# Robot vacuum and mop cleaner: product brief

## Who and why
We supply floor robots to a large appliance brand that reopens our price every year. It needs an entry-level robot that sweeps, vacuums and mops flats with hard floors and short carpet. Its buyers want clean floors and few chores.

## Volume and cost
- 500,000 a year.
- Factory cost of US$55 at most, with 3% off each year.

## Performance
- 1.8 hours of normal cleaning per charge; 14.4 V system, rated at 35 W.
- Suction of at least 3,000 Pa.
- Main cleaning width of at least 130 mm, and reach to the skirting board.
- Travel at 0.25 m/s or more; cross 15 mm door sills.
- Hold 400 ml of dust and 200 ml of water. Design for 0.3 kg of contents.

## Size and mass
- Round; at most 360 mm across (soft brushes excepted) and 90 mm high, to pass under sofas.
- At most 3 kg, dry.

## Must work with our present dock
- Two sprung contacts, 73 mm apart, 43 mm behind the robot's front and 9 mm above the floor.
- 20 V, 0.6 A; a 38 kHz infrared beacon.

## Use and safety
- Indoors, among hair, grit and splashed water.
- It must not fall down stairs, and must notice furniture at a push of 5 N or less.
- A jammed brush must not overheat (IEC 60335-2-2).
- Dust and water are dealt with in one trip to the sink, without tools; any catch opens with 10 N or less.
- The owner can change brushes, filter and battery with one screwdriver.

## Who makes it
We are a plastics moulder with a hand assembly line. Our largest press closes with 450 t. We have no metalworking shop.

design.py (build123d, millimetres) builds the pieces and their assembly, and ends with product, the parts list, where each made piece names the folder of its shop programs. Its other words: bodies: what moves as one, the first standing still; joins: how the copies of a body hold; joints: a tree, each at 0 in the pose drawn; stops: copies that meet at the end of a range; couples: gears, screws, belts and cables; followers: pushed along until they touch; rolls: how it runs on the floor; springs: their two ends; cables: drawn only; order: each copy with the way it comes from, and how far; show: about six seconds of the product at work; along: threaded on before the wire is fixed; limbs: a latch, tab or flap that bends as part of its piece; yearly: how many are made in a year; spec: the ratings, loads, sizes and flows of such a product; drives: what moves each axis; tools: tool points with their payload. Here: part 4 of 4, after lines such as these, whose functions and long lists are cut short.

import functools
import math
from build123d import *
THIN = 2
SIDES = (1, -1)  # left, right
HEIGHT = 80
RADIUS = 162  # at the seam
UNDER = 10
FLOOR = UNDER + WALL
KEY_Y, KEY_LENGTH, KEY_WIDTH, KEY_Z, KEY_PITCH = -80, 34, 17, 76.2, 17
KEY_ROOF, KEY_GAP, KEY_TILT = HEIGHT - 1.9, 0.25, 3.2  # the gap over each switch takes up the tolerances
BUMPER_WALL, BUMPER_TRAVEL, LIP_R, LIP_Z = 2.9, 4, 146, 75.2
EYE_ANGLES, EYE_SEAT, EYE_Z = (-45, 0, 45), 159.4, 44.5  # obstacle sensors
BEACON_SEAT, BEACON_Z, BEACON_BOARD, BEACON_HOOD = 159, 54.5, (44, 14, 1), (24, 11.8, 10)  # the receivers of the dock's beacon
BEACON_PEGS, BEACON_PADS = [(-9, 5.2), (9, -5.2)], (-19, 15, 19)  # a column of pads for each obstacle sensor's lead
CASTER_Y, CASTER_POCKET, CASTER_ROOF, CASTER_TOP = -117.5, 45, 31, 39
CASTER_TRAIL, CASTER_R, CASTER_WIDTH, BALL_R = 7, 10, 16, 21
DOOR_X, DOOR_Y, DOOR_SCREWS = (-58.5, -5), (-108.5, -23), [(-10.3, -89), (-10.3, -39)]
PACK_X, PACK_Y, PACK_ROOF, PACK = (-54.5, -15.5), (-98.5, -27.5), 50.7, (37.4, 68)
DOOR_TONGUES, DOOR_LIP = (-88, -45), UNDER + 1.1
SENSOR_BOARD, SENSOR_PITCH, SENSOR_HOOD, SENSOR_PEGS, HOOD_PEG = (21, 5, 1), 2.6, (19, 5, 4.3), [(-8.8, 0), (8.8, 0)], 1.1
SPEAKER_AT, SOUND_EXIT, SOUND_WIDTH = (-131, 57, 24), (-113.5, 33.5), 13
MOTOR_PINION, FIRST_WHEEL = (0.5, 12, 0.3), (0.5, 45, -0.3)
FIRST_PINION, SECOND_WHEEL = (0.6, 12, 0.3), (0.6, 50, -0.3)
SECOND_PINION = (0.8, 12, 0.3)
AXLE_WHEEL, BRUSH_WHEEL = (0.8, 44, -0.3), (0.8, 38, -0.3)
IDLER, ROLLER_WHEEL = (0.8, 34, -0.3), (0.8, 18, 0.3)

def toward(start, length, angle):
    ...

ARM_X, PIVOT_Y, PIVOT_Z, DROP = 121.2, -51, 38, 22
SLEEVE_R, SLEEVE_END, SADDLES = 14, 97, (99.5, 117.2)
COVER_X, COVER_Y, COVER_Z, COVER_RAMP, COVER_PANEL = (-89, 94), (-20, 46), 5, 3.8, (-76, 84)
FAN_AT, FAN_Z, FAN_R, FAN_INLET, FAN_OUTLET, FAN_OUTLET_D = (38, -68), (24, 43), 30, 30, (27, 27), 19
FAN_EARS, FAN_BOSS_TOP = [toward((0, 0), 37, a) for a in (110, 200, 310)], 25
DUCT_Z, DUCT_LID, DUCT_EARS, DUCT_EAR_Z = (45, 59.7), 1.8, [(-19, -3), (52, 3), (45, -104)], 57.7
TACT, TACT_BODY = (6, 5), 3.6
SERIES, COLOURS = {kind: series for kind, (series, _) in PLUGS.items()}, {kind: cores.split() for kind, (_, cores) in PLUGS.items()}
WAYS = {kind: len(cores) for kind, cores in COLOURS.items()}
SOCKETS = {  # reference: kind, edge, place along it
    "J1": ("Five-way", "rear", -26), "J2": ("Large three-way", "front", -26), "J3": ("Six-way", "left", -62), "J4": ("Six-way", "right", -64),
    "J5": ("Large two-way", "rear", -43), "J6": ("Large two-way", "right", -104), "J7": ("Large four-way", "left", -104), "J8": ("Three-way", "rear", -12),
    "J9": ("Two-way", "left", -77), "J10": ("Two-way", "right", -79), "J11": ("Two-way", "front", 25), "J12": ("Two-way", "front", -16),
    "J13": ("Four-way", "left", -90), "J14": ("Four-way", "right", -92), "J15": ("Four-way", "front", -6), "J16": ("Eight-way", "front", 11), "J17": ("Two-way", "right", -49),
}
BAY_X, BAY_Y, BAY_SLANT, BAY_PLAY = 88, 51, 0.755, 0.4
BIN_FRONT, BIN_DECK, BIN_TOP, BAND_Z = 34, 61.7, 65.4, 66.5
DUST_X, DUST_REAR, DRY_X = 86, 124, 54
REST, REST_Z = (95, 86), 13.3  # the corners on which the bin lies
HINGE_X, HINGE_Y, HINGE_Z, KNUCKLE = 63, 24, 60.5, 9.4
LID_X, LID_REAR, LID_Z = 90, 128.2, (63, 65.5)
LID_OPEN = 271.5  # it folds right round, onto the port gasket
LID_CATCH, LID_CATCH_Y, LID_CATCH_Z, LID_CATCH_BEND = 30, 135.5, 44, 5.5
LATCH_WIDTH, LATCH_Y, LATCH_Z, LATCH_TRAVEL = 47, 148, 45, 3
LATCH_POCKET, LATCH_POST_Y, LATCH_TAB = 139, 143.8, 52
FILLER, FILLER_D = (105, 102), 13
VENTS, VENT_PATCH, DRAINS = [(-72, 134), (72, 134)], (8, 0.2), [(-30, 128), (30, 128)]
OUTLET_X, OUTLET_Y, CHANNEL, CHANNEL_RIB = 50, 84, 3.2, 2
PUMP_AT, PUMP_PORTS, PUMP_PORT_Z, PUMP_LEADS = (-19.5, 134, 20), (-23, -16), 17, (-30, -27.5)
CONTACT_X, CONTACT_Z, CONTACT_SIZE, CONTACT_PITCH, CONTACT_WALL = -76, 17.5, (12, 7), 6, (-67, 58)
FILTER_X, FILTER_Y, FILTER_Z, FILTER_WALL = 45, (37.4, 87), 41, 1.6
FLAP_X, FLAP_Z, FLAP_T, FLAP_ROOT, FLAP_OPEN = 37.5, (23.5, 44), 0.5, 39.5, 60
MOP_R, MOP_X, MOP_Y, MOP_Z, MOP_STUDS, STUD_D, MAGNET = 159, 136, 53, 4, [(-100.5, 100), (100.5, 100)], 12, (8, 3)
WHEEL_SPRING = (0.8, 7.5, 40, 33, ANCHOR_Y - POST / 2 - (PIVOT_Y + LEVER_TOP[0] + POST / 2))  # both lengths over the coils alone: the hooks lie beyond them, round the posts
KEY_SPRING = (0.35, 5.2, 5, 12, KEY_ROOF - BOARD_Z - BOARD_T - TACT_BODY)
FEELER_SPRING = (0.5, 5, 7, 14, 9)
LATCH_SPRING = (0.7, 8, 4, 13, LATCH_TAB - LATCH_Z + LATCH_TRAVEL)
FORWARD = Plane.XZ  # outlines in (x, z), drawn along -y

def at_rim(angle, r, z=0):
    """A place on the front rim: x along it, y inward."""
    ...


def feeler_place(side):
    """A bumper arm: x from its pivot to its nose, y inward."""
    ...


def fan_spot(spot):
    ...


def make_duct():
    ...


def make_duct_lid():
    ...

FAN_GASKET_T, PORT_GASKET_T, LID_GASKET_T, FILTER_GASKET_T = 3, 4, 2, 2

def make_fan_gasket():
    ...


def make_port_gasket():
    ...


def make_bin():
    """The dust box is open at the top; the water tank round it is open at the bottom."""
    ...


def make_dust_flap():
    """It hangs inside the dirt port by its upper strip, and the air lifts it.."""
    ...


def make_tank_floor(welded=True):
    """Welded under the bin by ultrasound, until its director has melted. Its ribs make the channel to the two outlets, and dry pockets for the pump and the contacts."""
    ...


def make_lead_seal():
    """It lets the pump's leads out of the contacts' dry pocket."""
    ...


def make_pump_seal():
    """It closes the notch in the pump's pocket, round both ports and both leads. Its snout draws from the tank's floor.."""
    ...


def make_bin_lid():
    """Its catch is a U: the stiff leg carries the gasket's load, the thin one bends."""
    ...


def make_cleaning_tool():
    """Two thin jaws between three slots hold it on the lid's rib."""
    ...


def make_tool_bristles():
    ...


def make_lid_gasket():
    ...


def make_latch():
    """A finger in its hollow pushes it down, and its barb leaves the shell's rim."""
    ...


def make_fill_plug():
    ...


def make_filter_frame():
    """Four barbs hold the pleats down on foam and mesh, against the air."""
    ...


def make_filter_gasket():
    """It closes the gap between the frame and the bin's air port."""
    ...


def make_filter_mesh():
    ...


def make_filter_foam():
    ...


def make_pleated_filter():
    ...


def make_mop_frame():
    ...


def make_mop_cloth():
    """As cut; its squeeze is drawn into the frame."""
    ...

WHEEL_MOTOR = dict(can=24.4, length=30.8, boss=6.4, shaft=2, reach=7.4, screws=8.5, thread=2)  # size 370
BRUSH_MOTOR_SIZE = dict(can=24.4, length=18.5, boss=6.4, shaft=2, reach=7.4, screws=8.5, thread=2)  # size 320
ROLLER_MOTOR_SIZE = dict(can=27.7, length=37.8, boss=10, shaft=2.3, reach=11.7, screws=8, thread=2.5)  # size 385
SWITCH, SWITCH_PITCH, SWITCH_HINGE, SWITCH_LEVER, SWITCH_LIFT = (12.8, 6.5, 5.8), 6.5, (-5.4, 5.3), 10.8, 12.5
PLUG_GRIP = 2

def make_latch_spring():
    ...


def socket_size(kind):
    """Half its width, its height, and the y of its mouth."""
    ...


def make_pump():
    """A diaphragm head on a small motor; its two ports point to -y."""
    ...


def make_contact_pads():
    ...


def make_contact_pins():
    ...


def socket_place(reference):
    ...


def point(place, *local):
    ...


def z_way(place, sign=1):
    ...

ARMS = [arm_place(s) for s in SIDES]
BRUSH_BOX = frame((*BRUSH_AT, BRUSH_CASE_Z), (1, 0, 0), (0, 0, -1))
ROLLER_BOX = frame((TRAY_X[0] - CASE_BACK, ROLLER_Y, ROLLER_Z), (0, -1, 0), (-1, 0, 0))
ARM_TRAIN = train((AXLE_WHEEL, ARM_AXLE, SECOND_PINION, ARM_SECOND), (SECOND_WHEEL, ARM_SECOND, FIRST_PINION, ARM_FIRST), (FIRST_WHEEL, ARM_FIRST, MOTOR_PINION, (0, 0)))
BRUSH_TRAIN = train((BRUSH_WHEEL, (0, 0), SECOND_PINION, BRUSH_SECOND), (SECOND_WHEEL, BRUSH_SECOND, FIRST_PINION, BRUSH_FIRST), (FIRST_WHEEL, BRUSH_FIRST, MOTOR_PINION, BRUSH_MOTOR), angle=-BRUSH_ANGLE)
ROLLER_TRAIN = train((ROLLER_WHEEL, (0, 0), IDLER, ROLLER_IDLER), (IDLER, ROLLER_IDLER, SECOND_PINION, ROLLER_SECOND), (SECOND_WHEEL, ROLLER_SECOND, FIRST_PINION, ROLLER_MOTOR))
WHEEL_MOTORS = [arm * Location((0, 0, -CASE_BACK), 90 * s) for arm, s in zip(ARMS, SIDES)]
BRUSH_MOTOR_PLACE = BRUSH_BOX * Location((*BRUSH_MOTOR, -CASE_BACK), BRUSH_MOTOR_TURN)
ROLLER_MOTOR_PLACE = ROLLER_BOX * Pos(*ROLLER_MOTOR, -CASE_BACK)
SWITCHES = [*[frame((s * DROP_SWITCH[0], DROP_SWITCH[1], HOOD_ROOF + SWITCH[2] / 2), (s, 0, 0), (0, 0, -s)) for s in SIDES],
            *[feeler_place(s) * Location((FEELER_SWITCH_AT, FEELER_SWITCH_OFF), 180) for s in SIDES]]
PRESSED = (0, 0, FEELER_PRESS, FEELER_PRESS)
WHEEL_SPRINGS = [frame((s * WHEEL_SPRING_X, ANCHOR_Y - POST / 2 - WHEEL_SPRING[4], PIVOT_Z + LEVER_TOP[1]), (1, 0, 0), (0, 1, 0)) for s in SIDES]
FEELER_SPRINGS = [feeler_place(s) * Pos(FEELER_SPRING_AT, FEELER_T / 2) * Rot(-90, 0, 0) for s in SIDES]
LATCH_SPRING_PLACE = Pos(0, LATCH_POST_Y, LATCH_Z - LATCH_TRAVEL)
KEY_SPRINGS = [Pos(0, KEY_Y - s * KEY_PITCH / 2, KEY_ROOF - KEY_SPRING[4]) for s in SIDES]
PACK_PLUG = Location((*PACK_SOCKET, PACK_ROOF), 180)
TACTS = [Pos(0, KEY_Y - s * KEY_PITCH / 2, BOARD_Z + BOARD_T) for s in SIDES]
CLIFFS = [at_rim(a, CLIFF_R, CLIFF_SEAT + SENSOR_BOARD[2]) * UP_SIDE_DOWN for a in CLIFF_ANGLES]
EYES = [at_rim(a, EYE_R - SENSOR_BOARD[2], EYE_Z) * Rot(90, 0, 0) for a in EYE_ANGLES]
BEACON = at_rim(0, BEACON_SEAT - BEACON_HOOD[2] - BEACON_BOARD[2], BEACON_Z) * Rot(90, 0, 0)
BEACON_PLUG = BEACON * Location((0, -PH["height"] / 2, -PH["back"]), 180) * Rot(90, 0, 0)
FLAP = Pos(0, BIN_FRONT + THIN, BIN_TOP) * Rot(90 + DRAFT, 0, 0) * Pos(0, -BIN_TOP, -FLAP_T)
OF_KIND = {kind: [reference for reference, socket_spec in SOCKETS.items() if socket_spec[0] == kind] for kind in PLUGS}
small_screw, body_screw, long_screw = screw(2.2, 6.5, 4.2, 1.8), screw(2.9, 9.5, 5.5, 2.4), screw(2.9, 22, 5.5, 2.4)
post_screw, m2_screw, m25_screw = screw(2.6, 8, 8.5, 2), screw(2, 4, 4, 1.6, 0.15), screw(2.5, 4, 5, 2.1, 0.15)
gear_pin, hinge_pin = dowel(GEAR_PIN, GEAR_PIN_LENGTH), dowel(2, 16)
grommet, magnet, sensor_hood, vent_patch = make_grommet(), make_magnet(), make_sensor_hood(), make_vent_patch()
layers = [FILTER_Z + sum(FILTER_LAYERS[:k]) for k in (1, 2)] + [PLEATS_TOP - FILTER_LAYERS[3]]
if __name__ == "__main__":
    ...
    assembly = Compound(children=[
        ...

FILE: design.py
        *[Pos(*fan_spot(ear), FAN_BOSS_TOP - 4) * grommet for ear in FAN_EARS],  # Fan grommet
        *[Pos(*fan_spot(ear), FAN_BOSS_TOP + 1.6) * post_screw for ear in FAN_EARS],  # Fan screw
        Pos(*FAN_AT, FAN_Z[1]) * make_fan_gasket(),  # Fan gasket-1
        Location() * make_duct(),  # Duct-1
        Location() * make_duct_lid(),  # Duct lid-1
        *[Pos(*at, DUCT_Z[1]) * body_screw for at in DUCT_EARS],  # Duct screw
        Pos(CONTACT_X, BAY_Y, CONTACT_Z) * make_contact_pins(),  # Contact pins-1
        Location() * make_bin(),  # Bin-1
        *[Pos(*at, BIN_DECK - THIN - VENT_PATCH[1]) * vent_patch for at in VENTS],  # Vent patch
        FLAP * make_dust_flap(),  # Dust flap-1
        Location() * make_tank_floor(),  # Tank floor-1
        Pos(PUMP_AT) * make_pump(),  # Pump-1
        Pos(0, DUST_REAR + 1.7) * FORWARD.location * make_pump_seal(),  # Pump seal-1
        Pos(CONTACT_X, BAY_Y, CONTACT_Z) * make_contact_pads(),  # Contact pads-1
        Pos(0, CONTACT_WALL[1] + 1.2) * FORWARD.location * make_lead_seal(),  # Lead seal-1
        Pos(0, BIN_FRONT) * FORWARD.location * make_port_gasket(),  # Port gasket-1
        Location() * make_bin_lid(),  # Bin lid-1
        Pos(0, 0, LID_Z[0] - LID_GASKET_T) * make_lid_gasket(),  # Lid gasket-1
        Location() * make_cleaning_tool(),  # Cleaning tool-1
        Location() * make_tool_bristles(),  # Tool bristles-1
        *[Location((s * HINGE_X - 8, HINGE_Y, HINGE_Z), (0, 90, 0)) * hinge_pin for s in SIDES],  # Hinge pin
        Location() * make_latch(),  # Latch-1
        LATCH_SPRING_PLACE * make_latch_spring(),  # Latch spring-1
        Pos(0, LATCH_POST_Y, LATCH_TAB + THIN) * post_screw,  # Latch screw-1
        Pos(FILLER) * make_fill_plug(),  # Fill plug-1
        Location() * make_filter_frame(),  # Filter frame-1
        Pos(0, FILTER_Y[0] + 0.06) * FORWARD.location * make_filter_gasket(),  # Filter gasket-1
        Pos(0, 0, layers[0]) * make_filter_mesh(),  # Filter mesh-1
        Pos(0, 0, layers[1]) * make_filter_foam(),  # Filter foam-1
        Pos(0, 0, layers[2]) * make_pleated_filter(),  # Pleated filter-1
        *[Pos(*at, UNDER + THIN - k * MAGNET[1]) * magnet for k in (0, 1) for at in MOP_STUDS],  # Magnet
        Location() * make_mop_frame(),  # Mop frame-1
        Location() * make_mop_cloth(),  # Mop cloth-1
    ])


# ======== The product

X, Y, UP, DOWN = [1, 0, 0], [0, 1, 0], [0, 0, 1], [0, 0, -1]
HANDS = list(zip((1, 2), SIDES, ("left", "right")))
BLACK, SMOKE, ORANGE, WHITE = "#1d1e20 plastic", "#34363a plastic", "#e8451c plastic", "white plastic"
ACETAL, FOAM = "acetal (POM)", "foam"


def made(name, material, finish=BLACK, **words):
    return {name: {"folder": name.lower().replace(" ", "_"), "material": material, "finish": finish, **words}}


def bought(names, what, finish=None, grams=None, material=None, **words):
    stated = {key: value for key, value in (("finish", finish), ("grams", grams), ("material", material)) if value}
    return {name: {"bought": what, **stated, **words} for name in names.split(", ")}


def motor(name, what, size, grams, shaft_grams):
    taps = [{"male": False, "d": size["thread"], "pitch": {2: 0.4, 2.5: 0.45}[size["thread"]], "from": [s * size["screws"], 0, 0], "to": [s * size["screws"], 0, -4]} for s in SIDES]
    return bought(name, what, "zinc steel", grams, "steel", threads=taps) | bought(name + " shaft", what, "steel", shaft_grams, "steel")


def copies(name, *numbers):
    return [f"{name}-{n}" for n in numbers]


def count(name, last, first=1):
    return copies(name, *range(first, last + 1))


def hinge(name, on, at, axis, span=None, **words):
    return {"name": name, "type": "hinge", "on": on, "moves": name, "at": list(at), "axis": list(axis), **({"range": span} if span else {}), **words}


def slide(name, on, at, axis, span, **words):
    return hinge(name, on, at, axis, span, **words) | {"type": "slide"}


def mesh(follows, drive, wheel, pinion, between):
    return {"follows": follows, "drive": drive, "ratio": -wheel[1] / pinion[1], "between": between}


def put(names, way=None, travel=30, **words):
    return {"put": [names] if isinstance(names, str) else names, **({"from": list(way), "travel": travel} if way else {}), **words}


def group(name, *steps):
    return {"group": name, "steps": list(steps)}


def spring(copy, place, spec, first, second):
    return {"copy": copy, "from": [first, point(place)], "to": [second, point(place, 0, 0, spec[4])]}


def headings(way):
    spots = [Vector(p[:3]) for p in way]
    runs = [(b - a).normalized() for a, b in zip(spots, spots[1:])]
    return [(a + b).normalized() for a, b in zip(runs[:1] + runs, runs + runs[-1:])]


def on(body, *spots):
    return [(*spot, body) for spot in spots]


def harness(d, colours, starts, way, ends=None):
    """Cores that leave their own terminals, follow the way as a bundle, and part again to theirs. A point is (x, y, z), or (x, y, z, body)."""
    cores = len(starts)
    across, reach = Vector(starts[0][-1][:3]) - Vector(starts[-1][-1][:3]), d / 2 / math.sin(math.pi / cores) if cores > 1 else 0
    bundle = [[] for _ in starts]
    for spot, heading in zip(way, headings(way)):
        across = (across - heading * across.dot(heading)).normalized() if reach else across
        for k, core in enumerate(bundle):
            u, v = toward((0, 0), reach, 360 * k / cores)
            core.append((*(Vector(spot[:3]) + across * u + heading.cross(across) * v), *spot[3:]))
    paths = [start + core + end for start, core, end in zip(starts, bundle, ends or [[]] * cores)]
    return [{"d": d, "finish": f"{colour} rubber", "through": [[p[3] if len(p) > 3 else "frame", list(p[:3]), list(heading)] for p, heading in zip(path, headings(path))]}
            for path, colour in zip(paths, colours)]


def terminals(place, spots, approach, body="frame"):
    """The last two points of each core: short of its terminal, and on it."""
    return [on(body, point(place * Pos(approach), *spot), point(place, *spot)) for spot in spots]

def plug_ends(place, kind):
    _, height, mouth = socket_size(kind)
    spots = [((k - (WAYS[kind] - 1) / 2) * SERIES[kind]["pitch"], mouth - PLUG_GRIP, height / 2) for k, colour in enumerate(COLOURS[kind]) if colour != "-"]
    return terminals(place, spots, (0, -1.5, 0), "bumper" if place is BEACON_PLUG else "frame")


def lead(reference, d, way, ends=None, cores=slice(None)):
    """The cores of a plug on the main board, or some of them."""
    kind = SOCKETS[reference][0]
    starts = [core[::-1] for core in plug_ends(socket_place(reference), kind)]
    return harness(d, [colour for colour in COLOURS[kind] if colour != "-"][cores], starts[cores], way, ends)


def motor_tags(place, size):
    return terminals(place, [(s * size["can"] * 0.33, 0, -size["length"] - 2.8) for s in SIDES], (0, 0, -2))


def switch_tags(place):
    return terminals(place, [(x, -4.8, 0) for x in (-5.08, 0)], (0, -2, 0))


def sensor_pads(place, body="frame", approach=(0, 0, -2.5)):
    return terminals(place, [((k - 1.5) * SENSOR_PITCH, -0.6, 0) for k in range(4)], approach, body)


def eye_lead(side):
    """From the beacon board to an obstacle sensor: the right one, the middle one or the left one."""
    x = BEACON_PADS[side + 1]
    starts = terminals(BEACON, [(x, (k - 1.5) * SENSOR_PITCH, 0) for k in range(4)], (side, 0, -2), "bumper")
    way = [point(at_rim(side * angle, r, BEACON_Z - drop)) for angle, r, drop in ((10.5, 148, 1), (15, 153, 3), (25, 155, 4), (36, 154.5, 6))] if side else [point(BEACON, x - 2, -9, -3), point(BEACON, 5, -11, -1)]
    return harness(0.8, COLOURS["Four-way"], [core[::-1] for core in starts], on("bumper", *way), sensor_pads(EYES[side + 1], "bumper", (-side, side * side, -1.8)))


def wheel_steps(n, s, hand):
    """No press force passes through a bearing's balls: the outboard bearing goes on the axle by its inner ring and into the case by its outer,
    the inboard one is pressed by both rings at once, and an anvil backs the axle's free end for that bearing, the gear and the wheel."""
    out, back = [s, 0, 0], [-s, 0, 0]
    outboard, inboard = ([f"Bearing inner ring-{k}", f"Bearing outer ring-{k}"] for k in (2 * n - 1, 2 * n))
    return [group(f"{hand} wheel", put(f"Wheel hub-{n}"), put(f"Tyre-{n}", out)),
            group(f"{hand} axle", put(f"Axle-{n}"), put(outboard, back)),
            group(f"{hand} arm", put(f"{hand.title()} wheel case-1"), put(f"@{hand} axle", out, 40), put(inboard, back),
                  put([f"Wheel motor-{n}", f"Wheel motor shaft-{n}"], back, 50), put(copies("Motor screw", 2 * n - 1, 2 * n), out), put(f"Motor pinion-{n}", out),
                  put(copies("Gear pin", 2 * n - 1, 2 * n), out), put(f"Axle gear-{n}", out), put(f"@{hand} wheel", back, 40), put(f"First gear-{n}", out), put(f"Second gear-{n}", out),
                  put(f"Wheel lid-{n}", out), put([*count("Lid screw", 3 * n, 3 * n - 2), f"Peg screw-{n}"], out)),
            put(f"@{hand} arm", UP, 90), put(f"{hand.title()} hood-1", UP, 70), put(count("Hood screw", 3 * n, 3 * n - 2), UP, 60)]


RIGHT = [-1, 0, 0]
PLUGGED = {j: (f"{kind} socket-{k}", f"{kind} plug-{k}") for kind, references in OF_KIND.items() for k, j in enumerate(references, 1)}
PACK_LOOP = [(-42, -31), (-49, -37), (-41, -44), (-24, -45), (-18, -53), (-25, -60), (-34, -64)]  # slack, so that the pack comes out before it is unplugged
BUMPER_LOOP = [(13, -132, 62), (19, -124, 53), (17, -113, 49), (3, -111, 48), (-9, -114, 49), (-9, -123, 52), (-2, -129, 54)]  # slack, so that the bumper is plugged in 60 ahead of its place
SWITCH_BODIES = [("left drop switch", "Left wheel case-1"), ("right drop switch", "Right wheel case-1"), ("left bumper switch", "Bumper arm-1"), ("right bumper switch", "Bumper arm-2")]
TACT_BODIES = ["start switch", "home switch"]
BIN_OUT, BIN_CLEAR = 150, 260  # out of its bay; far enough for the lid to fold round
BATTERY = "lithium-ion pack, 4 x 18650, 14.4 V 2600 mAh, with protection board, thermistor and JST XH socket"
MICROSWITCH = "snap-action lever switch 12.8 x 6.5 x 5.8, 30 V 0.1 A"  # its lever's tip trips it 6.4 over the holes, and must stop at 5.8

product = {
    "name": "Robot vacuum and mop",
    "yearly": 500000,
    "pieces": {
        **made("Chassis", "ABS"), **made("Upper shell", "PC-ABS", "#2a2c2e plastic"), **made("Top disc", "ABS", "#35363a plastic"), **made("Key", "PC", "#35363a plastic"),
        **made("Bumper", "PC-ABS", "#2a2c2e plastic"), **made("Window", "PC", "#050506 plastic"), **made("Bumper strip", "ABS"), **made("Bumper arm", ACETAL),
        **made("Battery door", "ABS"), **made("Cliff lens", "PC", "clear"), **made("Charge pad", "brass C260", "nickel", set=True),
        **made("Battery pad", FOAM, "black foam"), **made("Filter gasket", FOAM, "black foam"), **made("Key spring", "stainless steel 304", "stainless steel"),
        **made("Main board", "FR4", "green"), **made("Sensor board", "FR4", "green"), **made("Beacon board", "FR4", "green"), **made("Sensor hood", "ABS"), **made("Beacon hood", "ABS"),
        **made("Caster swivel", ACETAL), **made("Caster roller", "PA6"), **made("Caster stem", "cold-heading steel C10C", "zinc steel"),
        **made("Left wheel case", "ABS"), **made("Right wheel case", "ABS"), **made("Wheel lid", "ABS"), **made("Left hood", "ABS"), **made("Right hood", "ABS"),
        **made("Motor pinion", ACETAL, WHITE), **made("First gear", "PA6", WHITE), **made("Second gear", ACETAL, WHITE), **made("Axle gear", "PA6", WHITE),
        **made("Axle", "cold-heading steel C10C", "zinc steel"), **made("Wheel hub", "ABS"), **made("Tyre", "TPE", "#303032 rubber"),
        **made("Wheel spring", "stainless steel 304", "stainless steel"), **made("Bumper spring", "stainless steel 304", "stainless steel"), **made("Latch spring", "stainless steel 304", "stainless steel"),
        **made("Side brush case", ACETAL), **made("Side brush lid", ACETAL), **made("Side brush gear", "PA6", WHITE), **made("Side brush", "TPU"),
        **made("Roller tray", "ABS"), **made("Roller case", "ABS"), **made("Roller lid", "PA6-GF30"),
        **made("Roller pinion", "PA6", WHITE), **made("Idler", "PA6", WHITE), **made("Roller gear", ACETAL, WHITE),
        **made("Roller tube", "ABS", ORANGE), **made("Drive plug", "ABS", ORANGE), **made("Idle plug", "ABS", ORANGE), **made("Roller blade", "rubber EPDM", "#e8451c rubber"),
        **made("Felt washer", "felt", "grey felt"), **made("Roller cap", ACETAL), **made("Roller pin", "stainless steel 304", "stainless steel"), **made("Roller cover", "ABS"),
        **made("Guard wire", "stainless steel 304", "stainless steel", set=True), **made("Cover lip", "rubber EPDM", "#303032 rubber"),
        **made("Duct", "ABS"), **made("Duct lid", "ABS"), **made("Fan gasket", FOAM, "black foam"), **made("Port gasket", FOAM, "black foam"), **made("Lid gasket", FOAM, "black foam"),
        **made("Bin", "ABS", SMOKE), **made("Tank floor", "ABS", SMOKE, set=True), **made("Bin lid", "ABS", SMOKE), **made("Latch", "ABS", ORANGE),  # the smoked grade is clear ABS (MABS)
        **made("Cleaning tool", "ABS", flexible=True), **bought("Tool bristles", "nylon bristle strip, 15 high", "grey plastic", 0.3, "pa6", flexible=True),
        **made("Pump seal", "silicone", "white rubber"), **made("Lead seal", "silicone", "white rubber"), **made("Fill plug", "silicone", "black rubber"), **made("Dust flap", "rubber EPDM", "black rubber"),
        **bought("Vent patch", "self-adhesive polyester vent membrane 8 x 0.2, hydrophobic: passes air and holds water", WHITE, 0.01, "PET"),
        **made("Filter frame", "ABS"), **made("Filter mesh", "fabric", "white fabric"), **made("Filter foam", FOAM, "black foam"),
        **made("Mop frame", "ABS"), **made("Mop cloth", "felt", "#9a9aa2 felt"),
        **bought("Shell screw, Board screw, Hood screw, Gearbox screw, Tray screw, Duct screw", "TAPPING 2.9x9.5"), **bought("Long screw", "TAPPING 2.9x22"),
        **bought("Strip screw, Door screw, Brush screw", "TAPPING 2.2x6.5", "blackened steel"), **bought("Lid screw, Foot screw", "TAPPING 2.2x6.5"), **bought("Switch screw", "TAPPING 2x10"),
        **bought("Arm screw, Anchor screw, Peg screw, Fan screw, Latch screw", "washer-head screw for plastics 2.6 x 8", "stainless steel", 0.7, "stainless steel 304",
                 threads=[{"male": True, "d": 2.6, "pitch": -1.1, "from": [0, 0, 0], "to": [0, 0, -8]}]),
        **bought("Motor screw", "ISO7045 M2x4"), **bought("Roller motor screw", "ISO7045 M2.5x4"),  # both with a thread-locking patch
        **bought("Gear pin", "ISO2338 2x12"), **bought("Caster clip", "DIN6799 3.2"),
        **{name: {"bought": f"knurled pin {size}, plain but for its last {knurl}", "finish": "stainless steel", "material": "stainless steel 304"}
           for name, size, knurl in (("Hinge pin", "2 x 16", 2.5), ("Caster pin", "3 x 26", 4))},  # drawn without the knurl, which ends in the seat that the pin enters first
        **bought("Bearing inner ring, Bearing outer ring", "BEARING 685"), **bought("Magnet", "MAGNET 8x3"), **bought("Roller bush", "sintered bronze bush 10 x 13 x 4", "bronze", 1.5, "sintered bronze"),
        **motor("Wheel motor", "brushed DC motor 370 with Hall encoder, 14.4 V 4 W, 6000 rpm, stall 0.03 N m 1.4 A", WHEEL_MOTOR, 55, 2),
        **motor("Side brush motor", "brushed DC motor 320, 14.4 V 2 W, 8500 rpm, stall 0.006 N m 0.5 A", BRUSH_MOTOR_SIZE, 28, 0.6),
        **motor("Roller motor", "brushed DC motor 385, 14.4 V 11 W, 9500 rpm, stall 0.05 N m 4 A", ROLLER_MOTOR_SIZE, 75, 1.6),
        **bought("Fan housing", "brushless suction motor with fan and driver, 14.4 V 25 W, 3500 Pa, 17000 rpm", "black plastic", 85, "PBT-GF30"),
        **bought("Fan wheel", "brushless suction motor with fan and driver, 14.4 V 25 W, 3500 Pa, 17000 rpm", "grey plastic", 25, "PBT-GF30"),
        **bought("Fan grommet", "anti-vibration grommet 5.4 x 7.6", "black rubber", 0.25, "rubber"),
        **bought("Battery", BATTERY, "blue plastic", 195), **bought("Battery socket", BATTERY, WHITE, 0.8, "pa6"),
        **bought("Microswitch", MICROSWITCH, "black plastic", 0.5, "pbt"),
        **bought("Microswitch lever", MICROSWITCH, "stainless steel", 0.1, "stainless steel 301"),
        **bought("Key switch", "tactile switch 6 x 6 x 5, SMD, 1.6 N", "black plastic", 0.25, "pa6"), **bought("Key switch stem", "tactile switch 6 x 6 x 5, SMD, 1.6 N", "grey plastic", 0.03, "pom"),
        **{f"{kind} {part}": {"bought": f"JST {SERIES[kind]['name']} {part}, {ways} ways, {SERIES[kind]['amps']} A", "finish": WHITE, "material": "pa6", "grams": 0.1 * ways}
           for kind, ways in WAYS.items() for part in ("socket", "plug")},
        **bought("Upright socket", "JST PH socket, top entry, SMD, 8 ways, 2 A", WHITE, 0.8, "pa6"),
        **bought("Speaker", "voice speaker, 28 across, 8 ohm, 1 W", "zinc steel", 5.5, "steel"),
        **bought("Pump", "micro diaphragm water pump 3.3 V 0.5 W", WHITE, 12, "pom"),
        **bought("Contact pins", "spring-pin connector, 2 ways, 1 A", "black plastic", 0.8, "pa6"), **bought("Contact pads", "sealed pad connector, 2 ways, 1 A", "gold", 0.6, "pa6"),
        **bought("Tuft", "nylon bristle tuft 3 x 30", "light grey plastic", 0.15, "pa6", flexible=True), **bought("Bristle row", "nylon bristle strip, 8 high", "black plastic", 2, "pa6", flexible=True),
        **bought("Pleated filter", "pleated HEPA filter 87 x 46 x 7", "white paper", 5, "paper"),
    },
    "bodies": {
        "frame": ["Chassis-1"],
        **{name: members for n, s, hand in HANDS for name, members in {
            f"{hand} arm": [f"{hand.title()} wheel case-1", f"Wheel lid-{n}", f"Wheel motor-{n}", f"Peg screw-{n}", *count("Lid screw", 3 * n, 3 * n - 2),
                            *[c for name in ("Motor screw", "Gear pin", "Bearing outer ring") for c in copies(name, 2 * n - 1, 2 * n)]],
            f"{hand} wheel": [f"Axle-{n}", f"Axle gear-{n}", f"Wheel hub-{n}", f"Tyre-{n}", *copies("Bearing inner ring", 2 * n - 1, 2 * n)],
            f"{hand} second gear": [f"Second gear-{n}"], f"{hand} first gear": [f"First gear-{n}"], f"{hand} rotor": [f"Wheel motor shaft-{n}", f"Motor pinion-{n}"],
            f"{hand} bumper arm": [f"Bumper arm-{n}"]}.items()},
        **{name: [f"Microswitch lever-{n}"] for n, (name, _) in enumerate(SWITCH_BODIES, 1)},
        **{name: [f"Key switch stem-{n}"] for n, name in enumerate(TACT_BODIES, 1)},
        "key": ["Key-1"],
        "bumper": ["Bumper-1", "Window-1", "Bumper strip-1", *count("Strip screw", 6), *count("Sensor board", 6, 4), *count("Sensor hood", 6, 4),
                   "Beacon board-1", "Beacon hood-1", "Upright socket-1", "Eight-way plug-2"],
        "caster": ["Caster swivel-1", "Caster stem-1", "Caster clip-1", "Caster pin-1"], "caster roller": ["Caster roller-1"],
        "side brush": ["Side brush gear-1", "Side brush-1", "Brush screw-1", *count("Tuft", 3)],
        "brush second gear": ["Second gear-3"], "brush first gear": ["First gear-3"], "brush rotor": ["Side brush motor shaft-1", "Motor pinion-3"],
        "roller": ["Roller gear-1", "Roller tube-1", "Drive plug-1", "Idle plug-1", "Roller pin-1", *count("Roller blade", 2), *count("Bristle row", 2), *count("Felt washer", 2)],
        "roller idler": ["Idler-1"], "roller second gear": ["Second gear-4"], "roller rotor": ["Roller motor shaft-1", "Roller pinion-1"],
        "fan": ["Fan wheel-1"],
        "bin": ["Bin-1", "Tank floor-1", "Pump-1", "Pump seal-1", "Contact pads-1", "Lead seal-1", "Port gasket-1", "Dust flap-1", *count("Vent patch", 2), *count("Hinge pin", 2), "Latch spring-1", "Latch screw-1", "Fill plug-1",
                "Filter frame-1", "Filter gasket-1", "Filter mesh-1", "Filter foam-1", "Pleated filter-1", *count("Magnet", 4), "Mop frame-1", "Mop cloth-1"],
        "bin lid": ["Bin lid-1", "Lid gasket-1", "Cleaning tool-1", "Tool bristles-1"], "latch": ["Latch-1"],
    },
    "joins": [
        ["Top disc-1", "Upper shell-1", "glue"],  # by double-sided tape
        ["Battery pad-1", "Battery door-1", "glue"], ["Window-1", "Bumper-1", "glue"], ["Speaker-1", "Chassis-1", "glue"], ["Contact pins-1", "Chassis-1", "glue"],
        *[[f"Cliff lens-{n}", "Chassis-1", "glue"] for n in (1, 2, 3)], *[[f"Sensor board-{n}", f"Cliff lens-{n}", "glue"] for n in (1, 2, 3)],
        *[[f"Sensor hood-{n}", f"Sensor board-{n}", "glue"] for n in range(1, 7)], ["Beacon hood-1", "Beacon board-1", "glue"], ["Upright socket-1", "Beacon board-1", "solder"],
        *[[c, "Window-1", "glue"] for c in (*count("Sensor hood", 6, 4), "Beacon hood-1")], *[[c, "Chassis-1", "stake"] for c in count("Charge pad", 2)],
        *[[c, "Main board-1", "solder"] for c in count("Key switch", 2) + [pair[0] for pair in PLUGGED.values()]],
        *[[b, a, "press"] for a, b in (*PLUGGED.values(), ("Battery socket-1", "Five-way plug-2"), ("Upright socket-1", "Eight-way plug-2"))],  # by the plugs' friction locks
        ["Caster stem-1", "Caster swivel-1", "press"], ["Caster pin-1", "Caster swivel-1", "press"],
        *[join for n, s, hand in HANDS for join in (
            *[[c, f"{hand.title()} wheel case-1", "press"] for name in ("Gear pin", "Bearing outer ring") for c in copies(name, 2 * n - 1, 2 * n)],
            *[[c, f"Axle-{n}", "press"] for c in (f"Axle gear-{n}", f"Wheel hub-{n}", *copies("Bearing inner ring", 2 * n - 1, 2 * n))],
            [f"Tyre-{n}", f"Wheel hub-{n}", "overmould"], [f"Motor pinion-{n}", f"Wheel motor shaft-{n}", "press"])],
        *[[c, "Side brush case-1", "press"] for c in copies("Gear pin", 5, 6)], ["Motor pinion-3", "Side brush motor shaft-1", "press"],
        *[[c, "Side brush-1", "glue"] for c in count("Tuft", 3)],
        *[[c, "Roller case-1", "press"] for c in (*copies("Gear pin", 7, 8), "Roller bush-1")], ["Roller pinion-1", "Roller motor shaft-1", "press"],
        *[[c, "Roller tube-1", "glue"] for c in ("Drive plug-1", "Idle plug-1", *count("Roller blade", 2), *count("Bristle row", 2))],
        ["Roller pin-1", "Idle plug-1", "press"], ["Felt washer-1", "Drive plug-1", "glue"], ["Felt washer-2", "Idle plug-1", "glue"],
        ["Roller cover-1", "Chassis-1", "snap"], *[[c, "Roller cover-1", "stake"] for c in count("Guard wire", 2)], ["Cover lip-1", "Roller cover-1", "glue"],
        ["Duct lid-1", "Duct-1", "weld"], ["Fan gasket-1", "Fan housing-1", "glue"],
        ["Tank floor-1", "Bin-1", "weld"], ["Pump-1", "Tank floor-1", "glue"], ["Pump seal-1", "Pump-1", "press"], ["Contact pads-1", "Tank floor-1", "glue"],
        ["Port gasket-1", "Bin-1", "glue"], ["Lid gasket-1", "Bin lid-1", "glue"], *[[c, "Bin-1", "press"] for c in count("Hinge pin", 2)], ["Fill plug-1", "Bin-1", "snap"],
        ["Cleaning tool-1", "Bin lid-1", "clamp"], ["Tool bristles-1", "Cleaning tool-1", "glue"], ["Filter gasket-1", "Filter frame-1", "glue"],
        ["Filter frame-1", "Bin-1", "snap"], ["Pleated filter-1", "Filter frame-1", "snap"],  # mesh and foam are shut in between the two
        *[[c, "Bin-1", "glue"] for c in ("Dust flap-1", *count("Vent patch", 2))],
        *[join for n in (1, 2) for join in ([f"Magnet-{n}", "Tank floor-1", "glue"], [f"Magnet-{n + 2}", "Mop frame-1", "glue"], [f"Magnet-{n + 2}", f"Magnet-{n}", "magnet"])],
        ["Mop cloth-1", "Mop frame-1", "glue"],  # by self-adhesive hook tape
    ],
    "joints": [
        *[joint for (n, s, hand), arm in zip(HANDS, ARMS) for joint in (
            hinge(f"{hand} arm", "frame", (s * sum(SADDLES) / 2, PIVOT_Y, PIVOT_Z), RIGHT, [0, DROP], lifted=True),
            *[hinge(f"{hand} {name}", f"{hand} arm", point(arm * place), X) for name, place in zip(("wheel", "second gear", "first gear", "rotor"), ARM_TRAIN)],
            hinge(f"{hand} bumper arm", "frame", point(feeler_place(s)), z_way(feeler_place(s)), [0, 7]))],
        *[hinge(name, "frame", point(place, *SWITCH_HINGE), z_way(place, -1), [-turn, 10.5 - turn]) for (name, _), place, turn in zip(SWITCH_BODIES, SWITCHES, PRESSED)],
        hinge("key", "frame", (0, KEY_Y, KEY_Z), X, [-KEY_TILT, KEY_TILT]),  # it tilts until its switch bottoms
        *[slide(name, "frame", point(place, 0, 0, TACT[1]), DOWN, [0, 0.35]) for name, place in zip(TACT_BODIES, TACTS)],
        slide("bumper", "frame", (0, -RADIUS, EYE_Z), Y, [0, BUMPER_TRAVEL]),
        hinge("caster", "frame", (0, CASTER_Y, CASTER_ROOF), UP), hinge("caster roller", "caster", (0, CASTER_Y + CASTER_TRAIL, CASTER_R), X),
        *[hinge(name, "frame", point(BRUSH_BOX * place), UP) for name, place in zip(("side brush", "brush second gear", "brush first gear", "brush rotor"), BRUSH_TRAIN)],
        *[hinge(name, "frame", point(ROLLER_BOX * place), X) for name, place in zip(("roller", "roller idler", "roller second gear", "roller rotor"), ROLLER_TRAIN)],
        hinge("fan", "frame", (*FAN_AT, FAN_Z[0]), UP),
        slide("bin", "frame", (0, OUTLET_Y, REST_Z), Y, [0, BIN_CLEAR], comes_out=True, after={"latch": LATCH_TRAVEL}),
        slide("latch", "bin", (0, LATCH_POST_Y, LATCH_TAB), DOWN, [0, LATCH_TRAVEL]),
        hinge("bin lid", "bin", (0, HINGE_Y, HINGE_Z), X, [0, LID_OPEN], after={"latch": LATCH_TRAVEL, "bin": BIN_CLEAR, "lid catch": LID_CATCH_BEND},
              holds_by=["Bin lid-1", "Bin-1"], lifted=True),  # it is the bin alone that is lifted
    ],
    "limbs": [{"name": "lid catch", "of": "Bin lid-1", "box": [[-LID_CATCH, LID_CATCH_Y - 3.4, LID_CATCH_Z + 3.2], [LID_CATCH, LID_CATCH_Y + 2, LID_Z[1] + 1]],
               "at": [0, LID_CATCH_Y - 2, LID_CATCH_Z + 3.2], "axis": X, "range": [0, LID_CATCH_BEND]},
              {"name": "dust flap", "of": "Dust flap-1", "box": [[-FLAP_X - 1, FLAP_Z[0] - 1, -1], [FLAP_X + 1, FLAP_ROOT, FLAP_T + 1]],
               "at": point(FLAP, 0, FLAP_ROOT, 0), "axis": X, "range": [0, FLAP_OPEN]}],
    "stops": [
        *[{"joint": f"{hand} arm", "at": at, "between": [f"{hand.title()} wheel case-1", f"{hand.title()} hood-1"]} for n, s, hand in HANDS for at in (0, DROP)],
        *[{"joint": "bumper", "at": at, "between": [copy, "Chassis-1"]} for at, copy in ((0, "Bumper strip-1"), (BUMPER_TRAVEL, "Bumper-1"))],
        {"joint": "bin lid", "at": LID_OPEN, "between": ["Bin lid-1", "Port gasket-1"]},
        {"joint": "latch", "at": 0, "between": ["Latch-1", "Latch screw-1"]}, {"joint": "latch", "at": LATCH_TRAVEL, "between": ["Latch-1", "Bin-1"]},
    ],
    "couples": [
        *[couple for n, s, hand in HANDS for couple in (
            mesh(f"{hand} second gear", f"{hand} wheel", AXLE_WHEEL, SECOND_PINION, [f"Second gear-{n}", f"Axle gear-{n}"]),
            mesh(f"{hand} first gear", f"{hand} second gear", SECOND_WHEEL, FIRST_PINION, [f"First gear-{n}", f"Second gear-{n}"]),
            mesh(f"{hand} rotor", f"{hand} first gear", FIRST_WHEEL, MOTOR_PINION, [f"Motor pinion-{n}", f"First gear-{n}"]))],
        mesh("brush second gear", "side brush", BRUSH_WHEEL, SECOND_PINION, ["Second gear-3", "Side brush gear-1"]),
        mesh("brush first gear", "brush second gear", SECOND_WHEEL, FIRST_PINION, ["First gear-3", "Second gear-3"]),
        mesh("brush rotor", "brush first gear", FIRST_WHEEL, MOTOR_PINION, ["Motor pinion-3", "First gear-3"]),
        mesh("roller idler", "roller", ROLLER_WHEEL, IDLER, ["Idler-1", "Roller gear-1"]),
        mesh("roller second gear", "roller idler", IDLER, SECOND_PINION, ["Second gear-4", "Idler-1"]),
        mesh("roller rotor", "roller second gear", SECOND_WHEEL, FIRST_PINION, ["Roller pinion-1", "Second gear-4"]),
    ],
    "followers": [
        *[{"joint": f"{hand} bumper arm", "between": [f"Bumper arm-{n}", "Bumper-1"], "toward": -1} for n, s, hand in HANDS],
        *[{"joint": name, "between": [f"Microswitch lever-{n}", presser], "toward": -1} for n, (name, presser) in enumerate(SWITCH_BODIES, 1)],
        *[{"joint": name, "between": [f"Key switch stem-{n}", "Key-1"], "toward": -1} for n, name in enumerate(TACT_BODIES, 1)],
    ],
    "springs": [
        *[spring(f"Wheel spring-{n}", place, WHEEL_SPRING, f"{hand} arm", "frame") for (n, s, hand), place in zip(HANDS, WHEEL_SPRINGS)],
        *[spring(f"Bumper spring-{n}", place, FEELER_SPRING, f"{hand} bumper arm", "frame") for (n, s, hand), place in zip(HANDS, FEELER_SPRINGS)],
        *[spring(f"Key spring-{n}", place, KEY_SPRING, "frame", "key") for n, place in enumerate(KEY_SPRINGS, 1)],
        spring("Latch spring-1", LATCH_SPRING_PLACE, LATCH_SPRING, "bin", "latch"),
    ],
    "rolls": {"along": [0, -1, 0], "wheels": [["left wheel", "Tyre-1"], ["right wheel", "Tyre-2"], ["caster roller", "Caster roller-1"]]},
    "drives": [
        *[{"joint": f"{hand} wheel", "by": [f"Wheel motor-{n}", f"Wheel motor shaft-{n}"], "rated": 0.2, "peak": 0.8, "speed": 480} for n, s, hand in HANDS],
        {"joint": "roller", "by": ["Roller motor-1", "Roller motor shaft-1"], "rated": 0.04, "peak": 0.11, "speed": 7800},
        {"joint": "side brush", "by": ["Side brush motor-1", "Side brush motor shaft-1"], "rated": 0.03, "peak": 0.15, "speed": 840},
        {"joint": "fan", "by": ["Fan housing-1", "Fan wheel-1"], "rated": 0.01, "peak": 0.015, "speed": 102000},
    ],
    "tools": [{"on": "Bin-1", "at": [0, OUTLET_Y, FILTER_Z], "payload_kg": 0.3}],  # 200 ml of water and a bin of dust
    # Rails:   20 V 0.6 A from the dock, by the pads, J2 and a fuse, to the charger U8, which holds 16.8 V and 0.6 A by itself, on a flat pack too.
    #          14.4 V from the pack by J1, the 7 A fuse and the power switch Q7, which the start key or the dock turns on and the processor holds:
    #          1.4 A mean, 2.4 A rated, 6.4 A for the moment in which all drives stall. 3.3 V 1 A from the converter U2.
    # Wheels:  H-bridges U4, U5 (1 A limit), with the Hall encoders, on J3 and J4; drop switches on J9 and J10.
    # Brushes: roller on the bridge U9 and J5 (2 A limit); side brush on Q2 and J6 (0.5 A at stall, behind a 0.2 A PTC). Each has a shunt that shows a jam.
    # Fan:     own driver, 1.7 A; supply, speed command and tacho on J7.  Pump: Q3, J8 and the spring pins (0.15 A, behind a PTC).
    # Sensors: bumper switches on J11 and J12; cliff boards on J13 to J15; the beacon board, and through it the three obstacle boards, on J16. Speaker: U7 and J17.
    # Stop:    the start key, either drop switch or a cliff sensor turns all drivers off. There are no brakes.
    "cables": [
        *lead("J1", 1.4, [(-26, -29, 66), (-29, -28, 59), *[(*spot, PACK_ROOF + 5) for spot in PACK_LOOP]], plug_ends(PACK_PLUG, "Five-way")[::-1]),
        *lead("J2", 1.2, [(-29, -132, 62), (-32, -122, 52), (-31, -112, 42), (-29, -113, 26), (-26.1, -120, 15.1)], cores=slice(1)),
        *lead("J2", 1.2, [(-23, -132, 63), (-16, -124, 59), (18, -112, 58), (30, -111, 46), (29, -113, 26), (26.1, -120, 15.1)], cores=slice(1, 2)),
        *[core for j, (n, s, hand), place in zip(("J3", "J4"), HANDS, WHEEL_MOTORS) for core in lead(
            j, 0.9, [(s * 70, -59, 67), (s * 77, -53, 61), *on(f"{hand} arm", (s * 78.5, -51, 52))],
            terminals(place, [(9, (k - 2.5) * 1.2, -WHEEL_MOTOR["length"] - 4.4) for k in range(6)], (0.6, 0, -2), f"{hand} arm"))],
        *lead("J5", 1.3, [(-41, -28, 67), (-33, -22, 65), (-26, -15, 63), (-25, -9, 61)], motor_tags(ROLLER_MOTOR_PLACE, ROLLER_MOTOR_SIZE)),
        *lead("J6", 1, [(-69, -104, 68), (-78, -105, 68)], motor_tags(BRUSH_MOTOR_PLACE, BRUSH_MOTOR_SIZE)),
        *lead("J7", 1.1, [(71, -104, 61), (74, -99, 44), (73, -88, 33), (69, -85, 30), (66.5, -84, 30)]),
        *lead("J8", 1, [(-15, -24, 67), (-27, 0, 66), (-42, 17, 56), (-52, 28, 38), (-59, 30, 23), (-70, 35, 17.5)],
              terminals(Pos(CONTACT_X, BAY_Y - 6, CONTACT_Z), [(s * CONTACT_PITCH / 2, 0, 0) for s in SIDES], (0, -3, 0))),
        *[core for j, s, place in zip(("J9", "J10"), SIDES, SWITCHES) for core in lead(
            j, 0.9, [(s * 84, -76, 68), (s * 99, -58, 66), (s * 101, -39, 66), (s * 105, -28, 65), (s * 110, -26.5, 63)], switch_tags(place))],
        *[core for j, s, x, place in zip(("J11", "J12"), SIDES, (25, 18), SWITCHES[2:]) for core in lead(
            j, 0.9, [(s * x, -133, 61), (s * 26, -126, 49), (s * 26, -119.5, 42), point(place, -2.5, -10.5, 0)], switch_tags(place))],
        *[core for j, s, place in zip(("J13", "J14"), SIDES, CLIFFS[::-2]) for core in lead(
            j, 0.9, [(s * 90, -86, 63), (s * 116, -80, 49), (s * 123.5, -76.5, 32), (s * 124.5, -75, 24), (s * 126, -72.8, 21.9)], sensor_pads(place, approach=(-s * 1.2, 0, -1.6)))],
        *lead("J15", 0.9, [(-8, -133, 64), (-14, -134, 55), (-14, -139, 43), (-6, -144.5, 37), (0, -145.3, 30)], sensor_pads(CLIFFS[1])),
        *lead("J16", 0.9, BUMPER_LOOP, plug_ends(BEACON_PLUG, "Eight-way")), *[core for side in (-1, 0, 1) for core in eye_lead(side)],
        *lead("J17", 0.9, [(-78, -44, 68), (-90, -28, 65), (-91.7, 0, 62), (-92, 28, 60), (-99, 43, 55), (-112, 53, 42)], terminals(Pos(SPEAKER_AT), [(8.5, s * 2.5, 2.6) for s in SIDES], (1, 0, 3))),
        *harness(1.1, COLOURS["Two-way"], [on("bin", *[(CONTACT_X - s * CONTACT_PITCH / 2, y, CONTACT_Z) for y in (BAY_Y + 3, CONTACT_WALL[1], CONTACT_WALL[1] + 4)]) for s in SIDES],
                 on("bin", (-74, 72, 17), (-62, 100, 17), (-38, 113, 17)),
                 [on("bin", *[(x, y, PUMP_PORT_Z) for y in (DUST_REAR - 4, DUST_REAR - 1, DUST_REAR + 2, PUMP_AT[1] - 4)]) for x in PUMP_LEADS]),
    ],
    "order": [
        put("Chassis-1"), put(count("Charge pad", 2), DOWN), put(count("Cliff lens", 3), UP, 60), put(["Speaker-1", "Contact pins-1"], UP, 60),
        *[step for n in (1, 2, 3) for step in (group(f"sensor {n}", put(f"Sensor board-{n}"), put(f"Sensor hood-{n}", DOWN)), put(f"@sensor {n}", UP, 60))],
        group("caster", put("Caster swivel-1"), put("Caster stem-1", DOWN, 45), put("Caster roller-1", DOWN), put("Caster pin-1", X, 40)),
        put("@caster", DOWN, 50), put("Caster clip-1", RIGHT, 10),
        *[step for hand in HANDS for step in wheel_steps(*hand)],
        *[put([f"Microswitch-{n}", f"Microswitch lever-{n}"], UP, 40) for n in (1, 2, 3, 4)], put(count("Switch screw", 4), UP, 40), put(count("Wheel spring", 2), UP), put(count("Anchor screw", 2), UP),
        group("side drive", put("Side brush case-1"), put(["Side brush motor-1", "Side brush motor shaft-1"], UP), put(copies("Motor screw", 5, 6), DOWN), put("Motor pinion-3", DOWN),
              put(copies("Gear pin", 5, 6), DOWN), put("First gear-3", DOWN), put("Side brush gear-1", DOWN), put("Second gear-3", DOWN), put("Side brush lid-1", DOWN, 40), put(count("Lid screw", 9, 7), DOWN)),
        put("@side drive", UP, 70), put(count("Gearbox screw", 2), UP, 50),
        group("roller drive", put("Roller case-1"), put("Roller bush-1", RIGHT), put(["Roller motor-1", "Roller motor shaft-1"], X), put(count("Roller motor screw", 2), RIGHT),
              put(copies("Gear pin", 7, 8), RIGHT), put("Roller gear-1", RIGHT), put("Idler-1", RIGHT), put("Roller pinion-1", RIGHT), put("Second gear-4", RIGHT), put("Roller lid-1", RIGHT),
              put(copies("Lid screw", 10, 11), RIGHT)),
        group("roller module", put("Roller tray-1"), put("@roller drive", RIGHT, 50), put(count("Long screw", 2), RIGHT)),
        put("@roller module", UP, 80), put(count("Tray screw", 2) + count("Foot screw", 2), UP, 60),
        group("fan", put(["Fan housing-1", "Fan wheel-1"]), put(count("Fan grommet", 3), DOWN, 15), put("Fan gasket-1", UP)), put("@fan", UP, 70), put(count("Fan screw", 3), UP, 60),
        group("duct", put("Duct-1"), put("Duct lid-1", UP)), put("@duct", UP, 40), put(count("Duct screw", 3), UP),
        put(count("Bumper arm", 2), UP, 40), put(count("Arm screw", 2), UP, 40), put(count("Bumper spring", 2), UP, 40),
        group("board", put("Main board-1"), put([pair[0] for pair in PLUGGED.values()], UP), *[put([f"Key switch-{n}", f"Key switch stem-{n}"], UP) for n in (1, 2)]),

        put("@board", UP), put(count("Board screw", 4), UP),
        *[put([PLUGGED[j][1] for j in SOCKETS if SOCKETS[j][1] == edge], way, 11) for edge, way in (("front", [0, -1, 0]), ("rear", Y), ("left", X), ("right", RIGHT))],
        group("pump", put("Pump-1"), put("Pump seal-1", [0, -1, 0], 10)),
        group("bin", put("Tank floor-1"), put(["@pump", "Contact pads-1", "Lead seal-1"], UP), put(count("Magnet", 2), DOWN),
              group("box", put("Bin-1"), put(count("Vent patch", 2), DOWN, 50)), put("@box", UP), put("Port gasket-1", [0, -1, 0]), put("Dust flap-1", path=[[0, 10, 0], [0, 0, 50]]), put("Fill plug-1", UP),
              put("Latch spring-1", UP), put("Latch-1", UP), put("Latch screw-1", UP),
              group("filter", put("Filter frame-1"), put("Filter gasket-1", [0, -1, 0]), put("Filter mesh-1", UP), put("Filter foam-1", UP), put("Pleated filter-1", UP)), put("@filter", UP),
              group("lid", put("Bin lid-1"), put("Lid gasket-1", DOWN)), put("@lid", UP), put("Hinge pin-1", X), put("Hinge pin-2", RIGHT),
              group("tool", put("Cleaning tool-1"), put("Tool bristles-1", [0, -1, 0])), put("@tool", UP)),
        put("@bin", Y, BIN_OUT),
        put("Upper shell-1", UP, 70), put(count("Shell screw", 6), DOWN, 70), put(count("Key spring", 2), UP), put("Key-1", UP), put("Top disc-1", UP),
        *[group(f"sensor {n}", put(f"Sensor board-{n}"), put(f"Sensor hood-{n}", z_way(place))) for n, place in enumerate(EYES, 4)],
        group("beacon", put("Beacon board-1"), put("Upright socket-1", Y), put("Beacon hood-1", [0, -1, 0])),
        group("bumper", put("Bumper-1"), put("Window-1", [0, -1, 0], 140), *[put(f"@sensor {n}", z_way(place, -1)) for n, place in enumerate(EYES, 4)], put("@beacon", Y), put("Eight-way plug-2", Y, 12)),
        put("@bumper", [0, -1, 0], 170), put("Bumper strip-1", DOWN), put(count("Strip screw", 6), DOWN),
        group("pack", put(["Battery-1", "Battery socket-1"]), put("Five-way plug-2", Y, 12)), put("@pack", DOWN, 60),
        group("door", put("Battery door-1"), put("Battery pad-1", UP)),
        put("@door", path=[[3, 0, -0.2], [0, 0, -30]], turn={"at": [DOOR_X[0] - 0.2, 0, DOOR_LIP], "axis": Y, "angle": 8}), put(count("Door screw", 2), DOWN),
        group("roller", put("Roller tube-1"), put("Roller blade-1", UP), put("Roller blade-2", DOWN), put("Bristle row-1", Y), put("Bristle row-2", [0, -1, 0]), put("Drive plug-1", RIGHT),
              put("Idle plug-1", X), put("Felt washer-1", RIGHT), put("Felt washer-2", X), put("Roller cap-1", X), put("Roller pin-1", X)),
        put("@roller", path=[[6.1, 0, 0], [0, 0, -50]]),
        group("cover", put("Roller cover-1"), put(count("Guard wire", 2), DOWN), put("Cover lip-1", DOWN)),
        put("@cover", DOWN, 40, turn={"at": [0, COVER_Y[1] + 0.3, FLOOR], "axis": X, "angle": 40}),
        group("side brush", put("Side brush-1"), put(count("Tuft", 3), DOWN, 15)),
        put("@side brush", DOWN), put("Brush screw-1", DOWN),
        group("mop", put("Mop frame-1"), put(copies("Magnet", 3, 4), UP), put("Mop cloth-1", DOWN)), put("@mop", DOWN),
    ],
    "show": [
        {"move": {"key": KEY_TILT}, "seconds": 0.3}, {"move": {"key": 0, "dust flap": FLAP_OPEN}, "seconds": 0.2},
        {"move": {"roll": 450, "side brush": 1440, "roller": 2880, "fan": 7200}, "seconds": 2.2, "steady": True},
        {"move": {"bumper": BUMPER_TRAVEL}, "seconds": 0.2},
        {"move": {"roll": 250, "bumper": 0, "side brush": 2160, "roller": 4320, "fan": 10800}, "seconds": 1.2, "steady": True},
        {"move": {"latch": LATCH_TRAVEL, "dust flap": 0}, "seconds": 0.3}, {"move": {"bin": BIN_OUT}, "seconds": 1},
        {"move": {"lid catch": LID_CATCH_BEND}, "seconds": 0.2}, {"move": {"bin lid": 80}, "seconds": 0.8},
    ],
    "spec": {"size": [325, None, HEIGHT], "grams": 2500,
             "volts": 14.4, "watts": 35, "run_hours": 1.8,
             "flows": [{"of": "water", "in": [*FILLER, BIN_DECK - 8], "out": [OUTLET_X, OUTLET_Y, UNDER + THIN - 0.5], "bore": 1}]},
}
